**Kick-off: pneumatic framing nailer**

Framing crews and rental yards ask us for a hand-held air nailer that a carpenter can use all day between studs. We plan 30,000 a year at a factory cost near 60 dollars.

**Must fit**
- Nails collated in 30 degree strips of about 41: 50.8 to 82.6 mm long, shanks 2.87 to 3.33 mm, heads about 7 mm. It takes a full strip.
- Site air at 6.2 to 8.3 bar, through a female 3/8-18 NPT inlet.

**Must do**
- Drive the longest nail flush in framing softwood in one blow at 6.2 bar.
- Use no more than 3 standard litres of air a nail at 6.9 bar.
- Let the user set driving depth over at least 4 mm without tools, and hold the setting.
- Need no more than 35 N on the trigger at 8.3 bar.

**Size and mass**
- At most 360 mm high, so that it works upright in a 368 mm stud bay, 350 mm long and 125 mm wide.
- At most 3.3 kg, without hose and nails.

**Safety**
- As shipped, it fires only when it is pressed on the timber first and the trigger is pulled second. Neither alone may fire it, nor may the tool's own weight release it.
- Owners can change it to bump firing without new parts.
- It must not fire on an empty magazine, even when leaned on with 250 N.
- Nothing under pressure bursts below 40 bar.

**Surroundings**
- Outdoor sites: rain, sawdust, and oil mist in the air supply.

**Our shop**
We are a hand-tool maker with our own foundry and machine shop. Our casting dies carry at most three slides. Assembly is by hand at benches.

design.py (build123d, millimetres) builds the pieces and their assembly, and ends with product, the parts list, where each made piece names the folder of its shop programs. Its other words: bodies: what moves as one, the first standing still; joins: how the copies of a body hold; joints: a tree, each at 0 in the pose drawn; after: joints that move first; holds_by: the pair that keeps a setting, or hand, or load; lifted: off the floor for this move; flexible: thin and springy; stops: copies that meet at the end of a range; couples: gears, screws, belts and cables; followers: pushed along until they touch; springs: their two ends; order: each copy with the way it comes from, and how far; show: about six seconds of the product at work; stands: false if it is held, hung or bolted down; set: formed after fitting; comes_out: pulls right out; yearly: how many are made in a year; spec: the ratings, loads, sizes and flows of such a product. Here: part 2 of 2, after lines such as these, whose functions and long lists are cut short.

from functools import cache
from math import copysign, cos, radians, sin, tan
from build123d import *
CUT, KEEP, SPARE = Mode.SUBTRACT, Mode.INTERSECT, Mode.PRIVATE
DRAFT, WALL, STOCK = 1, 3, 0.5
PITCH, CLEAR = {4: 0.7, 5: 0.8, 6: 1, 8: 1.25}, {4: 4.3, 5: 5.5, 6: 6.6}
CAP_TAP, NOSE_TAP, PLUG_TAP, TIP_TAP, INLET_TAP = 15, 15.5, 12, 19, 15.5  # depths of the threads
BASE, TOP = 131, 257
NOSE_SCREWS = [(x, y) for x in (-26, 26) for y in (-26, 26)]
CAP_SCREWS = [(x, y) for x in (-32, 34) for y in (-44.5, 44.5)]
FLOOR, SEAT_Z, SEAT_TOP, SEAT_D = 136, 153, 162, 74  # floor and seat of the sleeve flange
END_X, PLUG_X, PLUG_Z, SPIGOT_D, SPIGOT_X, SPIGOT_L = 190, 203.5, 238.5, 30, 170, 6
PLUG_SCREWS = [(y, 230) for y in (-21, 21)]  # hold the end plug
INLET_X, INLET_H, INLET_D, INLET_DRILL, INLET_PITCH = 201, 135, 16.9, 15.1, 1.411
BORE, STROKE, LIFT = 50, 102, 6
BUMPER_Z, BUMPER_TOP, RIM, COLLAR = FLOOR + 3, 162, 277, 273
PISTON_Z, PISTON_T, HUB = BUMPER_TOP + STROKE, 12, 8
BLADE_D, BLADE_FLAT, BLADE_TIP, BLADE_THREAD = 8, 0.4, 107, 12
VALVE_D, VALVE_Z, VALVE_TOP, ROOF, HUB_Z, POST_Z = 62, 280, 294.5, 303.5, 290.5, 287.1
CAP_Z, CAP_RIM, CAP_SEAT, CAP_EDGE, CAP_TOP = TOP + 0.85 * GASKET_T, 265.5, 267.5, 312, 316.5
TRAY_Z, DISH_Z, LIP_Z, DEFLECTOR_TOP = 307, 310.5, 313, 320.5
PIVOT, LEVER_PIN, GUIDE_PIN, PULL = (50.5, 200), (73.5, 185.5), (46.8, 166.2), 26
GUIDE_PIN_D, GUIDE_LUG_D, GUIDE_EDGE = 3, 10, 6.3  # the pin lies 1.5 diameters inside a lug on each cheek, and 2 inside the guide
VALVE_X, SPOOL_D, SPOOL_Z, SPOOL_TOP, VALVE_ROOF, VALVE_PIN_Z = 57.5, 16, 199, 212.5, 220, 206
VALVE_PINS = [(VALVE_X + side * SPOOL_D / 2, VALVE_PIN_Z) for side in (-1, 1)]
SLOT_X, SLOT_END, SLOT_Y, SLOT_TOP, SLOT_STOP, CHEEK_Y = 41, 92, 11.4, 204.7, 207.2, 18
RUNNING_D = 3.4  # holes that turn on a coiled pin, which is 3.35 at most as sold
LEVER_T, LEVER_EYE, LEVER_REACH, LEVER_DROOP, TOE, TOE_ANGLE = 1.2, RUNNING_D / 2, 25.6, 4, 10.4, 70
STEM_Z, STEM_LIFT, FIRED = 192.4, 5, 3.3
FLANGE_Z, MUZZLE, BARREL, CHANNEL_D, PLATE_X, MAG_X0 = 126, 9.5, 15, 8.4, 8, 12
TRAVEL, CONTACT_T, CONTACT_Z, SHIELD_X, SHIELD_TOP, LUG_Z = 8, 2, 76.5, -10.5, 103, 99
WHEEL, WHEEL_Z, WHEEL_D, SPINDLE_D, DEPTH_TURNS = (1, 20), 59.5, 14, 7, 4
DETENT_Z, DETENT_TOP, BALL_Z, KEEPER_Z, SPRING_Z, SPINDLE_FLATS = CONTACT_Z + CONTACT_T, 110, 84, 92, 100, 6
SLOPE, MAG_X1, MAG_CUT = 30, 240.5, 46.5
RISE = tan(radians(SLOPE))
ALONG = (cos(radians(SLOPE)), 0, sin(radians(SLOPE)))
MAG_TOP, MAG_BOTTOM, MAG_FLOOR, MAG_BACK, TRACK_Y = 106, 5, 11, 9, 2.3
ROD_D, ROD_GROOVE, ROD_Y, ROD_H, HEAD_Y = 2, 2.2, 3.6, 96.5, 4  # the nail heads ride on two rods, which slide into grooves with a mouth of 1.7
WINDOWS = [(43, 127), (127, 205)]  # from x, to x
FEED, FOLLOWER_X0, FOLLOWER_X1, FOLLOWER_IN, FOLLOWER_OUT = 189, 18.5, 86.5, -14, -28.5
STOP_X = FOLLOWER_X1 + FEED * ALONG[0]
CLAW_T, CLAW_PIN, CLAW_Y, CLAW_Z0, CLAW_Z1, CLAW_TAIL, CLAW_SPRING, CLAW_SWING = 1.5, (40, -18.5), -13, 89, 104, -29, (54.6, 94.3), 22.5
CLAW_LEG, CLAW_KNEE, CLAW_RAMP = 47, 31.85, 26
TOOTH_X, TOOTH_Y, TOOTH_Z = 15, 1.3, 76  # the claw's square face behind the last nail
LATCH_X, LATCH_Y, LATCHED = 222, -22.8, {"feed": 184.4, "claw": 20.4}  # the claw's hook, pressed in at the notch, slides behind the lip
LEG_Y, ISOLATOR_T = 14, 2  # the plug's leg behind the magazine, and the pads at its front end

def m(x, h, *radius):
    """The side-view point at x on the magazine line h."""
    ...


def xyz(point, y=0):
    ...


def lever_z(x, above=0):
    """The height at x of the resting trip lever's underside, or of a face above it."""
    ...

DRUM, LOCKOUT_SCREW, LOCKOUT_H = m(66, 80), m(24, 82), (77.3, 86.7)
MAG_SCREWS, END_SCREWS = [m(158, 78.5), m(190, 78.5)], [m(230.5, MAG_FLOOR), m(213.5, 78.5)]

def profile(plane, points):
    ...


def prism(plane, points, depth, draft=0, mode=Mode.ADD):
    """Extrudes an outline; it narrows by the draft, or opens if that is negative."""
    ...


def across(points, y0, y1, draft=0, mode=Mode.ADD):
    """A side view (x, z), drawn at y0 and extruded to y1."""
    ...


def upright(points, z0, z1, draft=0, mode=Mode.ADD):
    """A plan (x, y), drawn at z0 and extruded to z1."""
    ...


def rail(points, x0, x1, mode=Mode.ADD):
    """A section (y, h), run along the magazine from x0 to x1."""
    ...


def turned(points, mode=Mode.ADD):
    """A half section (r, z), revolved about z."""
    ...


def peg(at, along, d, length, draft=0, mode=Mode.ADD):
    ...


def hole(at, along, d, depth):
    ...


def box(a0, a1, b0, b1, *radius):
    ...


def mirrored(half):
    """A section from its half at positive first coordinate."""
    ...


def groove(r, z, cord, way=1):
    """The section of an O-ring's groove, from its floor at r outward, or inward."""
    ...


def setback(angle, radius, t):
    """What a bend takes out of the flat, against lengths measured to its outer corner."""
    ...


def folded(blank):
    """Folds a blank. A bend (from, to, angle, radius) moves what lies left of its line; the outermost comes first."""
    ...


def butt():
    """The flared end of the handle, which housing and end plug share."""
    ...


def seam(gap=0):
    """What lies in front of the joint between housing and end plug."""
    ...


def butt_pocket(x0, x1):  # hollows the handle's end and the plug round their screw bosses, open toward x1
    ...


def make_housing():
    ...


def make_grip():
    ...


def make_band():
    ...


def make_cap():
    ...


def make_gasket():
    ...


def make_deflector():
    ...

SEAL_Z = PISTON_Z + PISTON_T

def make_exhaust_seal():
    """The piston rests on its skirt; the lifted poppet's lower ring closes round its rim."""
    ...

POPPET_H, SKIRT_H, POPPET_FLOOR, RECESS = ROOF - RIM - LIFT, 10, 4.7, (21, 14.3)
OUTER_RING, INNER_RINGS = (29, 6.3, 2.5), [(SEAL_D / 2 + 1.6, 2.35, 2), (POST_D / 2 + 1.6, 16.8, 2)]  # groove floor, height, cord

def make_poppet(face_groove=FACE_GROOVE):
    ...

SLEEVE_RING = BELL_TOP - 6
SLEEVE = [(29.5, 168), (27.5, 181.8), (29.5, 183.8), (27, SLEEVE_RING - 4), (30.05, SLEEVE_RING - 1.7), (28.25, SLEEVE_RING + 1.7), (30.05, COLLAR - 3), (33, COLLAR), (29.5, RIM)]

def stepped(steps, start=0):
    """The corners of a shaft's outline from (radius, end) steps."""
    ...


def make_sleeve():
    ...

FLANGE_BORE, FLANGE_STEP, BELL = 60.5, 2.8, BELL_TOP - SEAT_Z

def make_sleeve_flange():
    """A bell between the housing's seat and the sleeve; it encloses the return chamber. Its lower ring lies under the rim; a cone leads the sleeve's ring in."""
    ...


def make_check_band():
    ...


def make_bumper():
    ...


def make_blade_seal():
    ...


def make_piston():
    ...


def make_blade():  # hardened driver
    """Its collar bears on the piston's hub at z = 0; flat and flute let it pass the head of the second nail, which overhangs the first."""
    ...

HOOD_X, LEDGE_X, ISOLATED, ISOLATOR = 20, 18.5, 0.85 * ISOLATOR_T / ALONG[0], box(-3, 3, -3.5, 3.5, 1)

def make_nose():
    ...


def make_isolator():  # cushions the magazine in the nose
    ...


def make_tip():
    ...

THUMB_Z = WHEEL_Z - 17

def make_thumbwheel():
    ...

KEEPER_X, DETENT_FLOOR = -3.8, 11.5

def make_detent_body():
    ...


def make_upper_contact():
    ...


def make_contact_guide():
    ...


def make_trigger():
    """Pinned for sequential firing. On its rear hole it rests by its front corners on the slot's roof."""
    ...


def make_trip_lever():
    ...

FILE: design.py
PIVOT_L, PIVOT_GROOVE, PIVOT_NECK, PIVOT_HEAD = 2 * CHEEK_Y + 4.5, 2 * CHEEK_Y + 1.4, 2, (2.75, 1.6)  # a ring in the groove, outside the cheek, keeps the pin in


def make_pivot_pin():
    r, high = PIVOT_HEAD
    with BuildPart() as pin:
        turned([(0, -high), (r, -high, 0.4), (r, 0), (1.5, 0), (1.5, PIVOT_L), (0, PIVOT_L)])
        turned(box(PIVOT_NECK / 2, 2, PIVOT_GROOVE - 1, PIVOT_GROOVE + 1), CUT)
    return pin.part

# Valve pieces, outside and inside: radius, and the height to which it runs
# Air holds the lower spool's shoulder on the pins, and the upper spool has 0.4 of room under the roof
LOWER_SPOOL = [(2.9, 204.5), (6.3, VALVE_PIN_Z + 1.5), (7.95, 209), (6.5, 211.7), (7.95, SPOOL_TOP)]
LOWER_BORE = [(1.55, 205.3), (2.5, SPOOL_TOP)]
UPPER_SPOOL = [(6.5, VALVE_ROOF - 0.4), (4.95, 222.2), (3.8, 224.2), (4.95, 233.5)]
UPPER_BORE = [(4.3, 218.5), (2.5, 232), (1.4, 233.5)]
STEM = [(1.5, 208.5), (2.4, 208.9), (1.5, 210.5), (2.4, SPOOL_TOP), (3.8, UPPER_BORE[0][1] - STEM_LIFT), (2.4, 216.5), (1.5, 218.1), (2, 219.1)]
SPOOL_PORT, SPOOL_PORT_D, VENT_Z, VENT_D, MOUTH_D = 2.75, 3, 206.3, 2, (6.4, 5.8)  # a cone at the mouth of each seat leads the stem's ring in


def make_lower_spool():
    with BuildPart() as spool:
        turned(stepped(LOWER_SPOOL, SPOOL_Z) + stepped(LOWER_BORE, SPOOL_Z)[::-1])
        peg((0, 0, SPOOL_TOP - SPOOL_Z), (0, 0, -1), MOUTH_D[0], 1.5, 30, CUT)
        hole((0, -8, VENT_Z - SPOOL_Z), (0, 1, 0), VENT_D, 16)
    return spool.part


def make_upper_spool():
    with BuildPart() as spool:
        turned(stepped(UPPER_SPOOL, SPOOL_TOP) + stepped(UPPER_BORE, SPOOL_TOP)[::-1])
        peg((0, 0, UPPER_BORE[0][1] - SPOOL_TOP), (0, 0, 1), MOUTH_D[1], 1, 30, CUT)
        hole((-8, 0, SPOOL_PORT), (1, 0, 0), SPOOL_PORT_D, 16)
    return spool.part


def make_valve_stem():
    with BuildPart() as stem:
        turned([(0, 0), (STEM[0][0], 0, STEM[0][0] - 0.1), *stepped(STEM, STEM_Z)[1:], (0, STEM[-1][1] - STEM_Z)])
    return stem.part


INLET = Vector(INLET_X, 0, m(INLET_X, INLET_H)[1])
BACK, INLET_BOSS, PLUG_RING = -Vector(ALONG), 26, (13.5, 2.6, 2)


PLUG_WALL = [(SPIGOT_X - 1, 283), (198, 232.5), (198, 200), (SPIGOT_X - 1, 200)]  # inside of the rear wall
PLUG_PINS = [Solid.make_cone(2.65, 2.3, 16, Plane((END_X - 1, y, z), z_dir=(1, 0, 0))) for y, z in PLUG_SCREWS]


@cache
def plug_pocket():  # round the spigot
    with BuildPart() as pocket:
        add(butt_pocket(199, SPIGOT_X - 2))
        across([m(SPIGOT_X - 3, 112), m(200, 112), m(200, 80), m(SPIGOT_X - 3, 80)], -30, 30, mode=CUT)
        across(PLUG_WALL, -30, 30, mode=KEEP)
    return pocket.part


def inlet_core():  # a level lead inside the inlet's drilled hole
    mouth = Face(Wire.make_circle(6.8, Plane(INLET, z_dir=ALONG)))
    return Solid.extrude(Pos(X=30) * mouth, (-50, 0, 0)) & (Solid.make_cone(7, 6.5, 20, Plane(INLET, z_dir=BACK)) + Solid.extrude(mouth, (30, 0, 0)))


@cache
def plug_casting():
    with BuildPart() as outline:
        for side in (-1, 1):
            across([m(174, 100), m(PLUG_X + 0.28, 100), (PLUG_X + 0.28, 235.5), (184.5, 269), (165, 269), (170.5, 262), (174, 213)], 0, side * 30, DRAFT)
    with BuildPart() as spigot:
        peg((199, 0, PLUG_Z), (-1, 0, 0), SPIGOT_D + 1.4, 198.5 - SPIGOT_X, 0.6)
        prism(Plane.YZ.offset(END_X), box(-18, 18, 229, 235), 10)
        across(PLUG_WALL, -30, 30, mode=KEEP)
    with BuildPart() as plug:
        add(butt() & outline.part)
        rail([(-30, MAG_TOP + 1.2), (MAG_BACK, MAG_TOP + 0.4), (LEG_Y, MAG_TOP + 0.4), (30, MAG_TOP + 0.8), (30, 80), (-30, 80)], 160, 210, CUT)
        peg(INLET + BACK * 14, ALONG, INLET_BOSS + 1, 14, 2)
        across([m(151, 105.5), m(151, 69, 3), m(198, 69, 3), m(198, 108), m(175, 108), m(175, 105.5)], MAG_BACK, LEG_Y, DRAFT)  # leg
        for x in (175.3, 193.5):
            add(across([m(x, 108), m(x + 4, 108), m(x + 4, 88), m(x, 88)], LEG_Y, 26, DRAFT, SPARE) & rail([(LEG_Y, 88), (22, 95), (26, 108), (LEG_Y, 108)], 170, 200, SPARE))
        across(seam(0.5), -30, 30, mode=CUT)
        add(plug_pocket(), mode=CUT)
        add(spigot.part)
        add(Solid.make_cone(11.5, 10.4, 31, Plane((SPIGOT_X - 1, 0, PLUG_Z), z_dir=(1, 0, 0))) & across(PLUG_WALL, -30, 30, mode=SPARE), mode=CUT)
        add(inlet_core(), mode=CUT)
        add(PLUG_PINS, mode=CUT)
    return plug.part


def make_end_plug():
    with BuildPart() as plug:
        add(plug_casting())
        for section in (box(SPIGOT_D / 2 - 0.05, 17, 0, SPIGOT_L + 1), groove(*PLUG_RING)):
            add(Pos(SPIGOT_X, 0, PLUG_Z) * Rot(Y=90) * turned(section, SPARE), mode=CUT)
        hole(INLET, BACK, INLET_D, INLET_TAP)
        hole(INLET, BACK, INLET_DRILL, INLET_TAP + 2.5)
        for y, z in PLUG_SCREWS:
            hole((PLUG_X, y, z), (-1, 0, 0), CLEAR[5], 15)
        for x, z in MAG_SCREWS:
            hole((x, 0, z), (0, 1, 0), CLEAR[6], 20)
    return plug.part


# Magazine
MAG_SECTION = [(-4.5, MAG_BOTTOM), (4.5, MAG_BOTTOM), (7, 19), (7, 46.5), (4.3, 48), (4.3, 66), (MAG_BACK, 66), (MAG_BACK, 104), (7, MAG_TOP), (-7, MAG_TOP), (-9, 104),
               (-9, 97.5), (-24, 97.5), (-25.5, 96), (-25.5, 88.7), (-23.5, 88.7), (-23.5, 95), (-7, 95), (-7, 88.7),
               *mirrored([(-2, 88.7), (-2, ROD_H + 0.2), (-HEAD_Y, ROD_H + 0.2), (-HEAD_Y, 99.5), (-6.8, 100.5), (-6.8, 103.5)]), (7, 88.7), (7, 68.5),
               (TRACK_Y, 68.5), (TRACK_Y, 46), (5, 44.5), (5, 19), (3.5, MAG_FLOOR), (-3.5, MAG_FLOOR), (-5, 19), (-5, 44.5), (-TRACK_Y, 46), (-TRACK_Y, 58.5), (-4.3, 58.5),
               (-4.3, 48), (-7, 46.5), (-11.7, 46.5), (-11.7, 52), (-13.7, 52), (-13.7, 46.5), (-17, 46.5), (-17, 55.5), (-19, 55.5), (-19, 44), (-7, 44), (-7, 19)]
MAG_HOLES = [(point, CLEAR[d]) for points, d in ((MAG_SCREWS, 6), (END_SCREWS, 4)) for point in points]
MAG_WINDOWS = [[m(x0, 42.5, 3.5), m(x0 + 19, 19.5, 22), m(x1, 19.5, 3.5), m(x1 - 19, 42.5, 22)] for x0, x1 in WINDOWS]


def magazine_profile():
    with BuildPart() as magazine:
        rail(MAG_SECTION, MAG_X0, MAG_X1)
        for side in (-1, 1):
            hole((0, side * ROD_Y, ROD_H), ALONG, ROD_GROOVE, 300)
    return magazine.part


def make_magazine():
    with BuildPart() as magazine:
        add(magazine_profile())
        for cut in (*MAG_WINDOWS, box(0, 90, 0, MAG_CUT)):
            across(cut, -10, 10, mode=CUT)
        for (x, z), d in MAG_HOLES:
            hole((x, -10, z), (0, 1, 0), d, 20)
    return magazine.part


ROD_L, ROD_CHAMFER = 273.3, 0.3  # trapped between nose and end cap


def make_wear_rod():
    with BuildPart() as rod:
        peg((0, 0, 0), (0, 0, 1), ROD_D, ROD_L)
        chamfer(rod.edges().filter_by(GeomType.CIRCLE), ROD_CHAMFER)
    return rod.part


STOP_T, STOP_L, STOP_Y, STOP_TOOTH = 0.5, 52, 8.4, 4.8


def stop_blank():
    """A leaf in the far wall's channel. Its square-fronted tooth lets the strip in, and holds it while the claw is drawn back; a magazine screw passes through its hole."""
    t, r, root = STOP_T, 4 * STOP_T, 35
    s = setback(90, r, t)
    tooth = lambda x, high, *r: (x, s - STOP_Y - high, *r)
    outline = [(-6, STOP_Y, 2), (-6, -STOP_Y, 2), (28, -STOP_Y, 2), (root - 1.5, r + t + 0.3 - STOP_Y), (root, r + t + 0.3 - STOP_Y), tooth(root, r + t + 0.3),
               tooth(STOP_L - 3, STOP_TOOTH, 2), tooth(STOP_L + 0.6, STOP_TOOTH), tooth(STOP_L, r + t), (STOP_L, -1, 1), (32, STOP_Y, 4)]
    screw = (END_SCREWS[1][0] - MAG_SCREWS[1][0]) / ALONG[0]
    return {"t": t, "outline": outline, "holes": [(0, 0, CLEAR[4]), (screw, 0, 11.4)], "base": (-4, 0), "place": Plane.XY,
            "bends": [((STOP_L, s / 2 - STOP_Y), (root, s / 2 - STOP_Y), 90, r), ((8, STOP_Y), (8, -STOP_Y), 5, r)]}


def make_nail_stop():
    with BuildPart() as stop:
        add(folded(stop_blank()))
    return stop.part


def flared(points, x0, x1, draft):
    """A section (y, h) at x0 that opens by the draft on its way to x1."""
    sections = [profile(Plane.YZ.offset(x), [(y, h + x * RISE) for y, h in points]) for x in (x0, x1)]
    wider = offset(sections[1], abs(x1 - x0) * 1.35 * tan(radians(draft)), kind=Kind.INTERSECTION, mode=SPARE)
    return Solid.make_loft([sections[0].wire(), wider.wire()], ruled=True)


END_CAP_X, END_CAP_Y, END_CAP_BOSS, END_CAP_SEAT = 253.5, 11.8, 9.8, 9.2

@cache
def end_cap_room():
    """The magazine's seat, the follower's run-out, the way in for the nails and the groove behind the latch's lip."""
    seat = [(-4.6, 4.8), (4.6, 4.8), (7.1, 19), (7.1, 60), (9.1, 64), (9.1, 106.2), (-9.1, 106.2), (-9.1, 97.7), (-26, 97.7), (-26, 55.7), (-19.1, 55.7), (-19.1, 43.8), (-7.1, 43.8), (-7.1, 19)]
    with BuildPart() as room:
        add(flared(seat, STOP_X, 170, 0.5))
        add(flared(mirrored([(TRACK_Y, MAG_FLOOR), (TRACK_Y, ROD_H + 0.8), (4.2, ROD_H + 2.3), (4.2, 103.5)]), END_CAP_X + 1, STOP_X - 1, 1))
        add(flared(box(LATCH_Y, -18, 46, 53.2), LATCH_X + 5, 170, 0.5))
    return room.part


def make_end_cap():
    rear = [m(228, 1.5), m(243, 1.5), (END_CAP_X, 152)]
    with BuildPart() as cap:
        for side in (-1, 1):
            across([*rear, m(END_CAP_X, 45), m(191, 45)], 0, side * END_CAP_BOSS, DRAFT)
            across([m(230.5, 96), m(END_CAP_X, 85), m(END_CAP_X, 96.5), m(243.5, 110), m(230.5, 110)], 0, side * END_CAP_Y, DRAFT)
            upright([(245, side * 10), (END_CAP_X + 0.5, side * 10), (END_CAP_X + 0.5, side * 6)], 130, 200, mode=CUT)  # chamfers
            rail([(side * 12, 107.8), (side * 12, 110.3), (side * 9.5, 110.3)], 229, 250, CUT)
        across([m(237, 93.3), m(244, 93.3), m(244, 99.5), m(237, 99.5)], -22, -28, DRAFT)  # hooks over the magazine's rail
        across([m(236, 97), m(STOP_X + 0.5, 97), m(STOP_X + 0.5, 55.5), m(234.5, 55.5), m(232.5, 48.3), m(LATCH_X + 3.3, 48.3), m(LATCH_X + 3.3, 53),
                m(LATCH_X + 0.35, 53), m(LATCH_X + 0.35, 55.5), m(183, 55.5, 2), m(194, 41), m(END_CAP_X, 41), m(END_CAP_X, 96.5), m(250, 100.7), m(236, 100.7)], 0, LATCH_Y - 1.8, DRAFT)
        across([m(207, 70), m(240, 70), m(240, 42), m(END_CAP_X, 42), m(END_CAP_X, 96.5), m(232, 96.5), m(232, 87), m(202, 87)], 0, END_CAP_Y, DRAFT)
        across([m(190, 36), m(236, 36, 2), m(232, 19, 14), m(205, 19)], -5, -12, mode=CUT)  # window
        across([m(213.8, 49), m(217.5, 49), m(217.5, 48), m(220, 49.8), m(217.5, 51.6), m(217.5, 50.6), m(213.8, 50.6)], LATCH_Y - 1.5, LATCH_Y - 2.1)  # points to the latch
        peg(xyz(END_SCREWS[0], -END_CAP_SEAT), (0, -1, 0), 10, 1, -10, CUT)
        add(end_cap_room(), mode=CUT)
        for x, z in END_SCREWS:
            hole((x, -12, z), (0, 1, 0), CLEAR[4], 25)
    return cap.part


SEAT_Y, RECESS_Y = -8.5, -22

@cache
def claw_window():
    """Opens the follower for the claw's tail, round the drum's wall. The claw's leg rests on the window's front edge."""
    with BuildPart() as window:
        across([m(CLAW_LEG + 0.3, 58.7), m(69, 58.7), DRUM, m(CLAW_LEG + 0.3, 85)], SEAT_Y, -30, -DRAFT)
        across([m(39, 50), m(69, 50), m(69, 60), (CLAW_LEG + 0.3, 87), (44, 86), (39, 86)], -19.4, -30, -DRAFT)
        across([m(58, 50), m(69, 50), m(69, 60), m(58, 60)], -17.3, -30, -DRAFT)
        across([(39.5, 101.5), (46, 101.5), m(46, 85), m(44, 85), (39.5, 105)], -24, -30, -DRAFT)
        peg((DRUM[0], SEAT_Y, DRUM[1]), (0, -1, 0), 39, 22, DRAFT, CUT)
        peg((CLAW_SPRING[0], SEAT_Y, CLAW_SPRING[1]), (0, -1, 0), 4, 2, 10, CUT)
    return window.part


@cache
def follower_pocket():  # room for drum, claw and lockout bar
    x0, x1, inner, outer = FOLLOWER_X0, FOLLOWER_X1, FOLLOWER_IN, FOLLOWER_OUT
    drum = lambda y: (DRUM[0], y, DRUM[1])
    with BuildPart() as pocket:
        across([m(x0 + 2.5, 58.8), m(x1 - 2.5, 58.8), m(x1 - 2.5, 85.5), m(x0 + 2.5, 85.5)], inner, RECESS_Y + 2.5, DRAFT)
        across([m(x0 + 2.7, 59), m(x1 - 2.7, 59), m(x1 - 2.7, 85.3), m(32, 85.3), m(32, 72.5), m(x0 + 2.7, 72.5)], RECESS_Y + 2.5, outer + 2.5, DRAFT)
        add(peg(drum(outer), (0, 1, 0), 39.6, 15, DRAFT, SPARE) & across(box(x0, 74, 90, DRUM[1] + 3), 0, -30, mode=SPARE), mode=CUT)
        peg(drum(inner), (0, -1, 0), 33.5, 6.8, DRAFT)
        add(peg(drum(inner - 6.8), (0, -1, 0), 33.2, 5.2, DRAFT, SPARE) & rail(box(-30, 0, 50, 85.2), x0, x1, SPARE))
        peg((LOCKOUT_SCREW[0], RECESS_Y, LOCKOUT_SCREW[1]), (0, 1, 0), 9, 9, DRAFT, CUT)
        across([(x0 - 1, TOOTH_Z - 1), m(x0 + 4, 62), m(x0 + 4, 75.3), m(x0 - 1, 75.3)], inner, -17.35, DRAFT)  # the open claw lies in this notch
        across([m(x0, 75.35), m(28.1, 75.35), m(28.1, 80.5), m(x0, 80.5)], inner, RECESS_Y, mode=CUT)
        for z0, z1 in ((CLAW_Z0 - 2.7, CLAW_Z0 - 0.2), (CLAW_Z1 + 0.2, CLAW_Z1 + 2.7)):  # ribs for the claw's pin
            across(box(CLAW_PIN[0] - 3.5, CLAW_PIN[0] + 3.5, z0, z1), outer, inner + 1, 0.6, CUT)
    return pocket.part


def follower_moulding():
    x0, x1, inner, outer = FOLLOWER_X0, FOLLOWER_X1, FOLLOWER_IN, FOLLOWER_OUT
    with BuildPart() as follower:
        across([m(x0, 55.8), m(x1, 55.8), m(x1, 88.4), m(x0, 88.4)], inner, outer, DRAFT)
        rail(box(-16.7, inner, 46.8, 57), x0, x1)
        rail([(-23.2, 87), (-21, 87), (-21.1, 94.7), (-23.1, 94.7)], x0 + 0.2, x1 - 0.2)
        rail([(outer, 87), (-25.7, 87), (-25.8, 92.5), (outer, 92.5)], 29, x1 - 0.3)
        across([m(x0 - 1, 75.5), m(29, 75.5, 2), m(29, 88), m(x0 - 1, 88)], RECESS_Y, outer - 1, -DRAFT, CUT)
        rail(box(outer - 1, -23.2, 87, 90), x0 - 1, 29, CUT)
        rail([(outer - 0.5, 61.5), (outer - 0.5, 55), (outer + 2.5, 55)], x0 - 1, 45, CUT)  # chamfer
        across([m(x1 - 3.5, 56.2), m(x1 - 0.3, 56.2), m(x1 - 0.3, 92.5), m(74, 92.5), m(74, 89), m(x1 - 3.5, 89)], outer, -41, DRAFT)  # finger tab
        rail([(-42, 66), (-42, 50), (-33, 50)], 80, x1 + 1, CUT)
        upright([(72, outer), (82, -41.5), (72, -41.5)], 120, 150, mode=CUT)
        across([(46, 113.5), (79, 132, 4), (79, 110.5), (60, 97), (46, 102)], outer, outer + 0.6, mode=CUT)  # thumb panel, with its arrow
        across([(58, 110.5), (69.5, 117), (69, 120), (78, 118), (75.5, 109), (74.5, 111.5), (64, 105.5, 4)], outer + 0.6, outer - 0.3)
        add(follower_pocket(), mode=CUT)
        for h0, h1 in ((75.4, LOCKOUT_H[0] - 0.05), (LOCKOUT_H[1] + 0.05, 88.3)):  # ribs key the lockout bar
            across([m(x0 + 0.2, h0), m(28, h0), m(28, h1), m(x0 + 0.2, h1)], inner, inner + 1)
        across([(49.2, 90.5, 2), (57.5, 92, 2), (60.5, 101), (53, 106.2), (49.2, 101)], inner, SEAT_Y + 2.5, DRAFT)  # carries the spring's seat
        peg((DRUM[0], outer + 2, DRUM[1]), (0, 1, 0), 5.9, 18.5, 0.55)  # the drum's axle
        add(claw_window(), mode=CUT)
        hole((LOCKOUT_SCREW[0], 0, LOCKOUT_SCREW[1]), (0, -1, 0), CLEAR[4], 25)
    return follower.part


def make_follower():
    with BuildPart() as follower:
        add(follower_moulding())
        hole((*CLAW_PIN, 60), (0, 0, 1), 3, CLAW_Z1 + 4 - 60)
    return follower.part


def claw_blank():
    """A tooth folded from the arm's lower edge pushes the last nail, and rides over the strip on its back. The tail carries the spring and the latch's hook."""
    t, r, pin, leg, knee, tail_top = CLAW_T, 2.25, CLAW_PIN[0], CLAW_LEG + CLAW_T, CLAW_KNEE, 98.5
    s, crank, depth, (sine, cosine) = setback(90, r, t), setback(CLAW_RAMP, r, t), CLAW_Y - CLAW_TAIL + t, (f(radians(CLAW_RAMP)) for f in (sin, cos))
    tail = lambda x, z, *r: (leg + depth - 2 * s + x - CLAW_LEG, z, *r)
    tooth = lambda x, y, *r: (knee + crank + (x - knee) * cosine - (y - CLAW_Y + t) * sine, TOOTH_Z + s - (x - knee) * sine - (y - CLAW_Y + t) * cosine, *r)
    tip, heel = knee + crank - (knee + (r + t) * sine - TOOTH_X) / cosine, tooth(TOOTH_X + 10.5, -2.7, 1)
    front, rear = pin - 3.25, pin + 3.25
    low, high, ear = CLAW_Z0 + r + t + 0.3, CLAW_Z1 - r - t - 0.3, CLAW_Y - CLAW_PIN[1] + 3.7 - s
    outline = [(tip, TOOTH_Z + s - r - t), tooth(TOOTH_X, TOOTH_Y), tooth(TOOTH_X + 3.5, TOOTH_Y, 2), heel, (heel[0], TOOTH_Z + r + t + 0.3), (knee - 2, 84), (knee + 3, 84),
               (knee + 3, low), (front, low), (front, CLAW_Z0 - ear, 3), (rear, CLAW_Z0 - ear, 3), (rear, low), (leg + 3, low), (leg + 5, CLAW_Z0 + 1),
               tail(56, CLAW_Z0 + 1, 2), tail(60, 92.5), tail(60, 86.5, 0.7), tail(61.6, 86.5, 0.7), tail(64.7, 96.5, 0.8), tail(59, 96.5), tail(57, tail_top, 1),
               (leg + 5, tail_top), (leg + 3, high), (rear, high), (rear, CLAW_Z1 + ear, 3), (front, CLAW_Z1 + ear, 3), (front, high), (knee + 3, high), (knee + 2.5, 95),
               (knee - 1.5, 95, 1), (knee - 1.5, 90.3), (tip, 81.5, 1)]
    a, b, c, d = knee + crank / 2, leg - s / 2, leg + depth - 1.5 * s, TOOTH_Z + s / 2
    return {"t": t, "outline": outline, "holes": [], "dimples": [(*tail(*CLAW_SPRING), 2.2, 1.2)], "base": (pin, (low + high) / 2), "place": Plane.XZ.offset(-CLAW_Y),
            "bends": [((c, tail_top), (c, CLAW_Z0 + 1), -90, r), ((b, high), (b, low), 90, r), ((heel[0], d), (tip, d), -90, r), ((a, 84), (a, 95), -CLAW_RAMP, r),
                      ((front, CLAW_Z1 - s / 2), (rear, CLAW_Z1 - s / 2), 90, r), ((rear, CLAW_Z0 + s / 2), (front, CLAW_Z0 + s / 2), 90, r)]}


def make_claw():
    with BuildPart() as claw:
        add(folded(claw_blank()))
        hole((*CLAW_PIN, CLAW_Z0), (0, 0, 1), RUNNING_D, CLAW_Z1 - CLAW_Z0)
    return claw.part


LOCKOUT = [m(3.5, 83.4, 0.5), m(5.5, 82.6), m(MAG_X0, 82.6), m(MAG_X0, LOCKOUT_H[0], 0.5), m(28, LOCKOUT_H[0], 1), m(28, LOCKOUT_H[1], 1), m(7, LOCKOUT_H[1]), m(3.5, 85.5, 0.5)]
LOCKOUT_T = 7


def make_lockout_bar():  # stands over the contact element when the magazine is empty
    with BuildPart() as bar:
        across(LOCKOUT, FOLLOWER_IN, FOLLOWER_IN + LOCKOUT_T)
        hole((LOCKOUT_SCREW[0], 0, LOCKOUT_SCREW[1]), (0, -1, 0), 4, 20)
    return bar.part


# Coil springs: wire, outside, active coils, free length, fitted length
LEVER_SEAT = lever_z(VALVE_X + 4, LEVER_T)
SPRINGS = {"Main valve spring": (2.5, 52, 2, 44, ROOF - RIM - POPPET_FLOOR), "Contact spring": (1.2, 10, 10, 40, FLANGE_Z - SPRING_Z),
           "Detent spring": (0.5, 3, 5, 6.1, DETENT_FLOOR - SPINDLE_FLATS / 2 - 3), "Valve spring": (0.5, 4, 11, 15.5, UPPER_BORE[1][1] - STEM[-1][1]),
           "Trigger spring": (0.6, 8, 6, 26, LOWER_SPOOL[0][1] - LEVER_SEAT), "Claw spring": (0.6, 6, 10, 26, SEAT_Y - CLAW_TAIL)}


def make_tube(outside, inside, length):
    with BuildPart() as tube:
        turned(box(inside / 2, outside / 2, 0, length))
    return tube.part


def make_spring(name):
    wire, outside, _, _, fitted = SPRINGS[name]
    return make_tube(outside, outside - 2 * wire, fitted)


# Bought parts
def make_screw(d, length, button=False):
    r, high, flats = {(4, 0): (3.5, 4, 3), (5, 0): (4.25, 5, 4), (6, 0): (5, 6, 5), (4, 1): (3.8, 2.2, 2.5), (6, 1): (5.25, 3.3, 4)}[d, button]
    head = [(r, 0.15 * high), (0.8 * r, 0.7 * high, r / 2), (0.42 * r, high)] if button else [(r, high - 0.1 * d), (r - 0.1 * d, high)]
    with BuildPart() as screw:
        turned([(0, -length), (d / 2 - 0.5, -length), (d / 2, 0.5 - length), (d / 2, 0), (r, 0), *head, (0, high)])
        with BuildSketch(Plane.XY.offset(high)):
            RegularPolygon(flats / 2, 6, major_radius=False)
        extrude(amount=-0.55 * high, mode=CUT)
    return screw.part


def make_nut(d):
    flats, body, high = {4: (7, 3.2, 5), 6: (10, 5.2, 7)}[d]
    with BuildPart() as nut:
        with BuildSketch():
            RegularPolygon(flats / 2, 6, major_radius=False)
        extrude(amount=body)
        peg((0, 0, body), (0, 0, 1), 0.94 * flats, high - body, 18)
        hole((0, 0, 0), (0, 0, 1), d, high)
    return nut.part


def make_lock_washer():
    with BuildPart() as washer:
        turned(box(6.1 / 2, 11.8 / 2, 0, 1.6))
        upright(box(0, 7, -0.4, 0.4), 0, 1.6, mode=CUT)
    return washer.part


def make_ring(bore, cord):
    with BuildPart() as ring:
        Torus((bore + cord) / 2, cord / 2)
    return ring.part


def make_ball():
    with BuildPart() as ball:
        Sphere(1.5)
    return ball.part


RIBBON_Y, RIBBON_W, RIBBON_T, RIBBON_H, DRUM_D = -8, 12.7, 0.25, 94.2, 24.5  # feed spring


def make_feed_ribbon():
    """The paid-out end of the constant-force spring, hooked over the front end of the upper rail."""
    end, top, hook = DRUM[0] - DRUM_D / 2 * ALONG[2], RIBBON_H + RIBBON_T / ALONG[0], MAG_X0 - RIBBON_T
    with BuildPart() as ribbon:
        across([m(end, RIBBON_H), m(end, top), m(MAG_X0, top), m(MAG_X0, 97.4), m(hook, 97.4), m(hook, RIBBON_H)], RIBBON_Y, RIBBON_Y - RIBBON_W)
    return ribbon.part


def at_side(point, y, toward):
    """A place at a side-view point, with its z axis along y."""
    return Pos(point[0], y, point[1]) * Rot(X=-90 * toward)


def on_line(x, y, h):
    """A place on a magazine line, with its x axis along the magazine."""
    return Pos(x, y, m(x, h)[1]) * Rot(Y=-SLOPE)


if __name__ == "__main__":
    washer_5, lock_washer, pin_3x35, nut_4, nut_6 = make_tube(10, 5.3, 1), make_lock_washer(), make_tube(3, 1.8, 35), make_nut(4), make_nut(6)
    screw_5, screw_6, button_6, isolator, rod = make_screw(5, 25), make_screw(6, 20), make_screw(6, 16, True), make_isolator(), make_wear_rod()
    stem_ring = make_ring(3, 1.2)
    assembly = Compound(children=[
        Pos() * make_housing(),  # Housing-1
        Pos() * make_grip(),  # Grip-1
        Pos() * make_band(),  # Band-1
        Pos(Z=TOP) * make_gasket(),  # Gasket-1
        Pos() * make_cap(),  # Cap-1
        Pos(Z=DISH_Z) * make_deflector(),  # Deflector-1
        *[Pos(x, y, CAP_SEAT) * washer_5 for x, y in CAP_SCREWS],  # Washer M5
        *[Pos(PLUG_X, y, z) * Rot(Y=90) * washer_5 for y, z in PLUG_SCREWS],  # Washer M5
        *[Pos(x, y, CAP_SEAT + 1) * screw_5 for x, y in CAP_SCREWS],  # Screw M5
        *[Pos(PLUG_X + 1, y, z) * Rot(Y=90) * screw_5 for y, z in PLUG_SCREWS],  # Screw M5
        *[Pos(x, y, FLANGE_Z - 1.6) * lock_washer for x, y in NOSE_SCREWS],  # Lock washer
        Pos(Z=POST_Z - 1.5) * make_tube(12, 6.2, 1.5),  # Sealing washer-1
        *[Pos(x, y, FLANGE_Z - 1.6) * Rot(X=180) * screw_6 for x, y in NOSE_SCREWS],  # Nose screw
        Pos(Z=POST_Z - 1.5) * Rot(X=180) * make_screw(6, 35),  # Centre screw-1
        Pos(Z=DISH_Z + 2.5) * nut_6,  # Lock nut M6-1
        Pos(Z=SEAL_Z) * make_exhaust_seal(),  # Exhaust seal-1
        Pos(Z=RIM) * make_poppet(),  # Poppet-1
        Pos(Z=RIM + OUTER_RING[1]) * make_ring(58, 2.5),  # Poppet outer ring-1
        Pos(Z=RIM + INNER_RINGS[0][1]) * make_ring(37, 2),  # Exhaust ring-1
        Pos(Z=RIM + INNER_RINGS[1][1]) * make_ring(33, 2),  # Post ring-1
        Pos(Z=RIM + 1.05) * make_ring(53, 2.5),  # Poppet face ring-1
        Pos(Z=RIM + POPPET_FLOOR) * make_spring("Main valve spring"),  # Main valve spring-1
        Pos(Z=FLOOR) * make_sleeve(),  # Sleeve-1
        Pos(Z=SEAT_Z) * make_sleeve_flange(),  # Sleeve flange-1
        Pos(Z=SLEEVE_RING) * make_ring(56, 2.5),  # Sleeve ring-1
        Pos(Z=SEAT_Z + FLANGE_STEP / 2) * make_ring(70, 2),  # Flange ring-1
        Pos(Z=SLEEVE[0][1]) * make_check_band(),  # Check band-1
        Pos(Z=FLOOR) * make_blade_seal(),  # Blade seal-1
        Pos(Z=BUMPER_Z) * make_bumper(),  # Bumper-1
        Pos(Z=PISTON_Z - HUB) * make_piston(),  # Piston-1
        Pos(Z=PISTON_Z + PISTON_T / 2) * make_ring(44, 3.5),  # Piston ring-1
        Pos(Z=PISTON_Z - HUB) * make_blade(),  # Blade-1
        Pos() * make_nose(),  # Nose-1
        on_line(16.5, 0, MAG_TOP - 0.15) * isolator,  # Isolator-1
        on_line(15.8, -11.2, 44 - ISOLATED - 0.15) * isolator,  # Isolator-2
        Pos() * make_tip(),  # Tip-1
        Pos(*WHEEL, THUMB_Z) * make_thumbwheel(),  # Thumbwheel-1
        Pos(*WHEEL, DETENT_Z) * make_detent_body(),  # Detent body-1
        Pos(WHEEL[0] + SPINDLE_FLATS / 2 + 1.5, WHEEL[1], BALL_Z) * make_ball(),  # Detent ball-1
        Pos(WHEEL[0] + DETENT_FLOOR, WHEEL[1], BALL_Z) * Rot(Y=-90) * make_spring("Detent spring"),  # Detent spring-1
        at_side((WHEEL[0] + KEEPER_X, KEEPER_Z), WHEEL[1] - 6, 1) * make_tube(3, 1.8, 12),  # Keeper pin-1
        Pos(*WHEEL, SPRING_Z) * make_spring("Contact spring"),  # Contact spring-1
        Pos(Z=CONTACT_Z) * make_upper_contact(),  # Upper contact-1
        Pos(GUIDE_PIN[0], 0, GUIDE_PIN[1]) * make_contact_guide(),  # Contact guide-1
        at_side(GUIDE_PIN, -17.5, 1) * make_tube(GUIDE_PIN_D, 1.8, 35),  # Guide pin-1
        Pos(PIVOT[0], 0, PIVOT[1]) * make_trigger(),  # Trigger-1
        at_side(PIVOT, CHEEK_Y, -1) * make_pivot_pin(),  # Pivot pin-1

        at_side(PIVOT, CHEEK_Y - PIVOT_GROOVE, -1) * make_ring(1.8, 1.8),  # Pivot ring-1
        Pos(LEVER_PIN[0], 0, LEVER_PIN[1]) * Rot(Y=-LEVER_DROOP) * make_trip_lever(),  # Trip lever-1
        at_side(LEVER_PIN, -11, 1) * make_tube(3, 1.8, 22),  # Lever pin-1
        Pos(VALVE_X, 0, LEVER_SEAT) * make_spring("Trigger spring"),  # Trigger spring-1
        Pos(VALVE_X, 0, SPOOL_Z) * make_lower_spool(),  # Lower spool-1
        Pos(VALVE_X, 0, LOWER_SPOOL[3][1] - 1.35) * make_ring(13, 2),  # Lower spool ring-1
        Pos(VALVE_X, 0, SPOOL_TOP) * make_upper_spool(),  # Upper spool-1
        Pos(VALVE_X, 0, UPPER_SPOOL[2][1] - 1) * make_ring(7.5, 1.5),  # Upper spool ring-1
        Pos(VALVE_X, 0, STEM_Z) * make_valve_stem(),  # Valve stem-1
        *[Pos(VALVE_X, 0, STEM[k][1] - 0.8) * stem_ring for k in (2, 6)],  # Stem ring
        Pos(VALVE_X, 0, STEM[-1][1]) * make_spring("Valve spring"),  # Valve spring-1
        *[at_side(point, -17.5, 1) * pin_3x35 for point in VALVE_PINS],  # Valve pin
        Pos() * make_end_plug(),  # End plug-1
        Pos(SPIGOT_X + PLUG_RING[1], 0, PLUG_Z) * Rot(Y=90) * make_ring(27, 2),  # Plug ring-1
        Pos() * make_magazine(),  # Magazine-1
        *[on_line(MAG_X0 + 0.6, y, ROD_H) * Rot(Y=90) * rod for y in (-ROD_Y, ROD_Y)],  # Wear rod
        *[at_side(point, 7, -1) * button_6 for point in MAG_SCREWS],  # Magazine screw
        *[at_side(point, LEG_Y, 1) * nut_6 for point in MAG_SCREWS],  # Lock nut M6
        Pos() * make_end_cap(),  # End cap-1
        at_side(END_SCREWS[0], -END_CAP_SEAT, -1) * make_screw(4, 25, True),  # Long end screw-1
        at_side(END_SCREWS[1], 7, -1) * Rot(Z=180 + SLOPE) * make_nail_stop(),  # Nail stop-1
        at_side(END_SCREWS[1], 7 - STOP_T, -1) * make_screw(4, 12, True),  # Short end screw-1

        *[at_side(point, y, 1) * nut_4 for point, y in zip(END_SCREWS, (END_CAP_BOSS, END_CAP_Y))],  # Lock nut M4
        Pos() * make_follower(),  # Follower-1
        Pos() * make_claw(),  # Claw-1
        Pos(*CLAW_PIN, CLAW_Z1 + 4 - 24) * make_tube(3, 1.8, 24),  # Claw pin-1
        at_side(CLAW_SPRING, SEAT_Y, -1) * make_spring("Claw spring"),  # Claw spring-1
        Pos() * make_lockout_bar(),  # Lockout bar-1
        at_side(LOCKOUT_SCREW, RECESS_Y, -1) * make_screw(4, 14),  # Lockout screw-1
        at_side(DRUM, RIBBON_Y, -1) * make_tube(DRUM_D, 6, RIBBON_W),  # Spring drum-1
        Pos() * make_feed_ribbon(),  # Feed spring-1
    ])

ALLOY, STEEL, NYLON, ACETAL, NITRILE = "aluminium A380", "alloy steel 42CrMo4", "PA6-GF30", "acetal (POM)", "rubber NBR"
PAINT, BLACK, ZINC, PLASTIC, RUBBER = "#9aa0a6 paint", "blackened steel", "zinc steel", "black plastic", "black rubber"
MADE = {"Housing": (ALLOY, PAINT), "Cap": (ALLOY, PAINT), "End plug": (ALLOY, PAINT), "Deflector": (ALLOY, PAINT),
        "Grip": (NITRILE, RUBBER), "Band": (NITRILE, RUBBER), "Gasket": (NITRILE, RUBBER), "Isolator": (NITRILE, RUBBER),
        "Exhaust seal": ("TPU", RUBBER), "Check band": (NITRILE, RUBBER), "Bumper": (NITRILE, RUBBER),
        "Poppet": (ACETAL, "white plastic"), "Blade seal": (ACETAL, "white plastic"), "Upper spool": (ACETAL, "white plastic"),
        "Detent body": (NYLON, PLASTIC), "Contact guide": (ACETAL, PLASTIC), "Trigger": (NYLON, PLASTIC), "Follower": ("PA6-GF50", PLASTIC), "End cap": (NYLON, PLASTIC),
        "Sleeve": ("aluminium 6061-T6", "aluminium"), "Sleeve flange": (NYLON, PLASTIC), "Lower spool": ("aluminium 6061-T6", "aluminium"),
        "Piston": ("aluminium 7075-T6", "aluminium"), "Magazine": ("aluminium 6063-T6", "aluminium"),
        "Blade": (STEEL, "steel"), "Nose": (STEEL, BLACK), "Tip": (STEEL, BLACK), "Wear rod": ("stainless spring steel 301", "stainless steel"),
        "Thumbwheel": ("free-cutting steel 11SMnPb30", ZINC), "Valve stem": ("stainless steel 303", "stainless steel"), "Pivot pin": ("cold-heading steel C10C", ZINC),
        "Upper contact": ("steel C45", ZINC), "Trip lever": ("steel DC01", ZINC), "Claw": ("steel C45", ZINC), "Lockout bar": ("sintered steel", BLACK),
        "Nail stop": ("stainless spring steel 301", "stainless steel"),
        **{name: ("spring steel", "steel") for name in SPRINGS}}
# The M5 screws and the lockout screw are bought with a locking patch on their thread
BOUGHT = {"Washer M5": "ISO7089 M5", "Screw M5": "ISO4762 M5x25", "Nose screw": "ISO4762 M6x20", "Centre screw": "ISO4762 M6x35",
          "Lockout screw": "ISO4762 M4x14", "Magazine screw": "ISO7380 M6x16", "Long end screw": "ISO7380 M4x25", "Short end screw": "ISO7380 M4x12",
          "Lock nut M6": "ISO7040 M6", "Lock nut M4": "ISO10511 M4", "Detent ball": "BALL 3", "Poppet outer ring": "ORING 58x2.5", "Exhaust ring": "ORING 37x2",
          "Post ring": "ORING 33x2", "Poppet face ring": "ORING 53x2.5", "Sleeve ring": "ORING 56x2.5", "Flange ring": "ORING 70x2", "Piston ring": "ORING 44x3.5", "Pivot ring": "ORING 1.8x1.8",
          "Lower spool ring": "ORING 13x2", "Upper spool ring": "ORING 7.5x1.5", "Stem ring": "ORING 3x1.2", "Plug ring": "ORING 27x2"}
# Spring pins are drawn as closed by their holes
COILED = "light coiled spring pin ISO 8751 "
ROLL_PINS = {"Keeper pin": COILED + "3x12", "Guide pin": COILED + "3x35", "Lever pin": COILED + "3x22", "Claw pin": COILED + "3x24", "Valve pin": "slotted spring pin ISO 8752 3x35"}
THREADS = {name: [{"male": male, "d": 8, "pitch": PITCH[8], "from": [*at, z0], "to": [*at, z1]}] for name, male, at, z0, z1 in (
    ("Blade", True, (0, 0), 1.3, BLADE_THREAD), ("Piston", False, (0, 0), 0, BLADE_THREAD + 2), ("Thumbwheel", True, (0, 0), 0, 14), ("Tip", False, WHEEL, WHEEL_Z - TIP_TAP, WHEEL_Z))}
UP, DOWN, NEAR, FAR, REAR, FRONT = [0, 0, 1], [0, 0, -1], [0, -1, 0], [0, 1, 0], [1, 0, 0], [-1, 0, 0]
FEED_SPRING = {"bought": "constant-force spring 0.25 x 12.7, 11.7 N, on its drum", "material": "stainless spring steel 301", "finish": "stainless steel"}


def copies(name, *numbers):
    return [f"{name}-{n}" for n in numbers or [1]]


def put(names, way=None, travel=0, **how):
    """A step of assembly; a name without a number means the first copy."""
    names = [n if n[0] == "@" or n[-2] == "-" else n + "-1" for n in ([names] if isinstance(names, str) else names)]
    return {"put": names, **({"from": way, "travel": travel} if way else {}), **how}


def stretched(*names):  # rubber rings are stretched or squeezed into their grooves
    return put(names, in_place="opened")


def coil(name, body, at, other, way):
    return {"copy": name + "-1", "from": [body, at], "to": [other, [a + w * SPRINGS[name][4] for a, w in zip(at, way)]]}


MAX_BAR = 8.3
SUPPLY, CYLINDER, EXHAUST, PILOT, VENT = list(INLET + BACK * 3), [15, 0, RIM - 0.5], [-30, 0, TRAY_Z + 2], [28.5, 0, ROOF - 3], [VALVE_X, -7, VENT_Z]


def air(start, end, valve, opened, shut, bore):
    return {"of": "air", "bar": MAX_BAR, "in": start, "out": end, "open": {valve: opened}, "shut": {valve: shut}, "bore": bore}


product = {
    "name": "Pneumatic framing nailer", "yearly": 30000,
    "pieces": {**{name: {"folder": name.lower().replace(" ", "_"), "material": material, "finish": finish, "threads": THREADS.get(name, []), "set": name == "Poppet"}
                  for name, (material, finish) in MADE.items()},
               **{name: {"bought": size} for name, size in BOUGHT.items()},
               **{name: {"bought": size, "material": "spring steel", "finish": BLACK} for name, size in ROLL_PINS.items()},
               "Lock washer": {"bought": "spring lock washer DIN 127 B6", "material": "spring steel", "finish": ZINC},
               "Sealing washer": {"bought": "copper sealing washer DIN 7603 A 6 x 12 x 1.5", "material": "copper", "finish": "copper"},
               "Spring drum": {**FEED_SPRING, "grams": 12}, "Feed spring": {**FEED_SPRING, "grams": 1, "flexible": True}},
    "bodies": {"frame": ["Housing-1"], "driver": ["Piston-1", "Piston ring-1", "Blade-1"],
               "poppet": ["Poppet-1", "Poppet outer ring-1", "Exhaust ring-1", "Post ring-1", "Poppet face ring-1"],
               "contact": ["Upper contact-1", "Detent body-1", "Keeper pin-1", "Detent spring-1"], "wheel": ["Thumbwheel-1"], "tip": ["Tip-1"], "ball": ["Detent ball-1"],
               "trigger": ["Trigger-1", "Lever pin-1"], "lever": ["Trip lever-1"], "stem": ["Valve stem-1", *copies("Stem ring", 1, 2)],
               "follower": ["Follower-1", "Claw pin-1", "Claw spring-1", "Lockout bar-1", "Lockout screw-1", "Spring drum-1"],  # the drum turns on its axle
               "claw": ["Claw-1"]},
    "joins": [["Blade-1", "Piston-1", "glue"],  # locked in its thread with adhesive
              ["Grip-1", "Housing-1", "overmould"], ["Band-1", "Housing-1", "glue"], ["Keeper pin-1", "Detent body-1", "press"], ["Lever pin-1", "Trigger-1", "press"],
              ["Claw pin-1", "Follower-1", "press"], *[[pin, "Housing-1", "press"] for pin in ("Guide pin-1", *copies("Valve pin", 1, 2))],
              *[[pad, "Nose-1", "glue"] for pad in copies("Isolator", 1, 2)]],
    "joints": [
        {"name": "drive", "type": "slide", "on": "frame", "moves": "driver", "at": [0, 0, PISTON_Z], "axis": DOWN, "range": [0, STROKE], "holds_by": ["Piston ring-1", "Sleeve-1"]},
        {"name": "main valve", "type": "slide", "on": "frame", "moves": "poppet", "at": [0, 0, RIM], "axis": UP, "range": [0, LIFT]},
        {"name": "feed", "type": "slide", "on": "frame", "moves": "follower", "at": xyz(m(50, 70), -20), "axis": ALONG, "range": [0, FEED]},
        # With the magazine empty the nose blocks the claw, and the lockout bar blocks the contact element for the first 4 mm of feed
        {"name": "claw", "type": "hinge", "on": "follower", "moves": "claw", "at": [*CLAW_PIN, CLAW_Z0], "axis": UP, "range": [0, CLAW_SWING], "after": {"feed": FEED}},
        {"name": "contact", "type": "slide", "on": "frame", "moves": "contact", "at": [0, 0, LUG_Z], "axis": UP, "range": [0, TRAVEL], "after": {"feed": 60}},
        # The setting spans four turns; ten more take the tip off
        {"name": "depth", "type": "hinge", "on": "contact", "moves": "wheel", "at": [*WHEEL, WHEEL_Z], "axis": UP, "range": [0, 360 * DEPTH_TURNS],
         "holds_by": ["Detent ball-1", "Thumbwheel-1"], "lifted": True},
        {"name": "tip", "type": "slide", "on": "contact", "moves": "tip", "at": [0, 0, 20], "axis": DOWN, "range": [0, DEPTH_TURNS * PITCH[8]], "lifted": True, "comes_out": True},
        {"name": "detent", "type": "slide", "on": "contact", "moves": "ball", "at": [WHEEL[0] + 5, WHEEL[1], BALL_Z], "axis": REAR, "range": [0, 0.5]},
        {"name": "trigger", "type": "hinge", "on": "frame", "moves": "trigger", "at": xyz(PIVOT), "axis": NEAR, "range": [0, PULL]},
        {"name": "lever", "type": "hinge", "on": "trigger", "moves": "lever", "at": xyz(LEVER_PIN), "axis": FAR, "range": [0, 26]},
        {"name": "stem", "type": "slide", "on": "frame", "moves": "stem", "at": [VALVE_X, 0, SPOOL_TOP], "axis": UP, "range": [0, STEM_LIFT]}],
    "stops": [{"joint": joint, "at": at, "between": [a + "-1", b + "-1"]} for joint, at, a, b in (
        ("drive", 0, "Piston", "Exhaust seal"), ("drive", STROKE, "Piston", "Bumper"), ("main valve", 0, "Poppet", "Sleeve"), ("main valve", LIFT, "Poppet", "Cap"),
        ("feed", 0, "Lockout bar", "Nose"), ("feed", FEED, "Follower", "End cap"), ("claw", 0, "Claw", "Follower"), ("claw", CLAW_SWING, "Claw", "Follower"),
        ("contact", 0, "Upper contact", "Nose"), ("contact", TRAVEL, "Upper contact", "Nose"), ("tip", 0, "Tip", "Thumbwheel"), ("trigger", 0, "Trigger", "Contact guide"),
        ("trigger", PULL, "Trigger", "Housing"), ("lever", 0, "Trip lever", "Trigger"), ("stem", 0, "Valve stem", "Lower spool"), ("stem", STEM_LIFT, "Valve stem", "Upper spool"))],
    "couples": [{"follows": "tip", "drive": "depth", "ratio": PITCH[8] / 360, "between": ["Tip-1", "Thumbwheel-1"]}],
    "followers": [{"joint": "lever", "between": ["Trip lever-1", "Upper contact-1"], "toward": -1}, {"joint": "stem", "between": ["Valve stem-1", "Trip lever-1"], "toward": -1},
                  {"joint": "detent", "between": ["Detent ball-1", "Thumbwheel-1"], "toward": -1}],
    "springs": [coil("Main valve spring", "poppet", [0, 0, RIM + POPPET_FLOOR], "frame", UP), coil("Contact spring", "contact", [*WHEEL, SPRING_Z], "frame", UP),
                coil("Detent spring", "contact", [WHEEL[0] + DETENT_FLOOR, WHEEL[1], BALL_Z], "ball", FRONT), coil("Valve spring", "stem", [VALVE_X, 0, STEM[-1][1]], "frame", UP),
                coil("Trigger spring", "lever", [VALVE_X, 0, LEVER_SEAT], "frame", UP), coil("Claw spring", "follower", xyz(CLAW_SPRING, SEAT_Y), "claw", NEAR),
                {"copy": "Feed spring-1", "from": ["frame", xyz(m(MAG_X0, RIBBON_H), -16)], "to": ["follower", xyz(m(DRUM[0] - DRUM_D / 4, RIBBON_H), -16)]}],  # it unwinds from the drum
    "order": [
        put("Housing"), put("Grip", in_place="poured"), stretched("Band"),  # the grip is vulcanised on in a mould
        put("Blade seal", UP, 135), put("Bumper", UP, 125),
        {"group": "cylinder", "steps": [put("Sleeve"), stretched("Sleeve ring", "Check band"), put("Sleeve flange", DOWN, 140), stretched("Flange ring")]}, put("@cylinder", UP, 130),
        {"group": "driver", "steps": [put("Piston"), put("Blade", DOWN, 20), stretched("Piston ring")]}, put("@driver", UP, 175),
        {"group": "cap", "steps": [
            put("Cap"), put("Main valve spring", DOWN, 50),
            {"group": "poppet", "steps": [put("Poppet"), stretched("Poppet outer ring", "Exhaust ring", "Post ring", "Poppet face ring")]}, put("@poppet", DOWN, 50),
            put("Exhaust seal", DOWN, 40), put("Sealing washer", DOWN, 35), put("Centre screw", DOWN, 70), put("Deflector", UP, 15), put("Lock nut M6", UP, 12)]},
        put("Gasket", UP, 25), put("@cap", UP, 25), put(copies("Washer M5", 1, 2, 3, 4), UP, 55), put(copies("Screw M5", 1, 2, 3, 4), UP, 80),
        {"group": "valve top", "steps": [put("Upper spool"), stretched("Upper spool ring")]}, put("@valve top", DOWN, 105), put("Valve spring", DOWN, 105),
        {"group": "stem", "steps": [put("Valve stem"), stretched("Stem ring-1", "Stem ring-2")]}, put("@stem", DOWN, 95),
        {"group": "valve foot", "steps": [put("Lower spool"), stretched("Lower spool ring")]}, put("@valve foot", DOWN, 90), put(copies("Valve pin", 1, 2), NEAR, 60),
        put("Trigger spring", DOWN, 80),
        {"group": "trigger", "steps": [put("Trigger"), put("Trip lever", UP, 25), put("Lever pin", NEAR, 25)]}, put("@trigger", DOWN, 80),
        put("Pivot pin", FAR, 60), stretched("Pivot ring"), put("Contact guide", DOWN, 60),
        {"group": "nose", "steps": [
            put("Nose"), put(copies("Isolator", 1, 2), ALONG, 15),
            put("Upper contact", [-sin(radians(11)), 0, -cos(radians(11))], 190, turn={"at": [SHIELD_X + CONTACT_T, 0, SHIELD_TOP], "axis": FAR, "angle": 11}),
            {"group": "detent", "steps": [put("Detent body"), put("Detent spring", FRONT, 25), put("Detent ball", FRONT, 20), put("Contact spring", UP, 15)]},
            put("@detent", FAR, 40),
            {"group": "tip", "steps": [put("Tip"), put("Thumbwheel", UP, 25)]}, put("@tip", DOWN, 95, aside={"Detent ball-1": [0.5, 0, 0]}), put("Keeper pin", FAR, 30)]},
        put("@nose", DOWN, 60), put(copies("Lock washer", 1, 2, 3, 4), DOWN, 8),
        put(copies("Nose screw", 1, 3), path=[[0, 0, -25], [0, -30, 0]]), put(copies("Nose screw", 2, 4), path=[[0, 0, -25], [0, 30, 0]]), put("Guide pin", NEAR, 60),
        {"group": "plug", "steps": [put("End plug"), stretched("Plug ring")]}, put("@plug", REAR, 50), put(copies("Washer M5", 5, 6), REAR, 10), put(copies("Screw M5", 5, 6), REAR, 30),
        {"group": "magazine", "steps": [
            put("Magazine"), put(copies("Wear rod", 1, 2), ALONG, 270),
            {"group": "follower", "steps": [
                put("Follower"), put("Claw", path=[[0, 9.4, 0], [-14, 0, 0], [0, 8.4, 0], [0, 0, -50]]), put("Claw pin", DOWN, 45), put("Claw spring", DOWN, 30),
                put("Lockout bar", FAR, 25), put("Lockout screw", NEAR, 25), put(["Spring drum", "Feed spring"], FAR, 25)]},
            put("@follower", list(BACK), 95), put("End cap", ALONG, 90), put("Nail stop", NEAR, 45), put("Long end screw", NEAR, 50), put("Short end screw", NEAR, 50),
            put(copies("Lock nut M4", 1, 2), FAR, 15)]},
        put("@magazine", path=[[40 * a for a in ALONG], [0, 0, -6], [0, -70, 0]]), put(copies("Magazine screw", 1, 2), NEAR, 55), put(copies("Lock nut M6", 2, 3), FAR, 25)],
    "show": [{"move": {"feed": FEED}, "seconds": 1}, {"move": {"claw": CLAW_SWING}, "seconds": 0.3}, {"move": LATCHED, "seconds": 0.4},  # parked for loading
             {"move": {"feed": FEED}, "seconds": 0.3}, {"move": {"claw": 0}, "seconds": 0.2}, {"move": {"feed": 150}, "seconds": 0.4},
             {"move": {"contact": TRAVEL}, "seconds": 0.6}, {"move": {"trigger": PULL}, "seconds": 0.6},
             {"move": {"main valve": LIFT}, "seconds": 0.2}, {"move": {"drive": STROKE}, "seconds": 0.4}, {"move": {"trigger": 0, "main valve": 0}, "seconds": 0.6},
             {"move": {"drive": 0}, "seconds": 0.6}, {"move": {"contact": 0}, "seconds": 0.6}, {"move": {"feed": 0}, "seconds": 0.8}],
    "stands": False,
    "spec": {"size": [312, 109, 322], "grams": 3000, "mates": [["End plug-1", "NPT 3/8"]],
             "loads": [*({"in": copy, "bar": MAX_BAR} for copy in ("Housing-1", "Cap-1", "Sleeve-1")), {"joint": "trigger", "newtons": 100},
                       {"on": "Tip-1", "newtons": 250, "way": UP, "at": [-9, 0, 0]}],
             "flows": [air(SUPPLY, CYLINDER, "main valve", LIFT, 0, 8), air(CYLINDER, EXHAUST, "main valve", 0, LIFT, 1.5),
                       air(SUPPLY, PILOT, "stem", 0, FIRED, 0.4), air(PILOT, VENT, "stem", FIRED, 0, 0.4)],
             "work": [{"drive": "depth", "by": "finger", "out": "tip", "travel": DEPTH_TURNS * PITCH[8]}]},
}
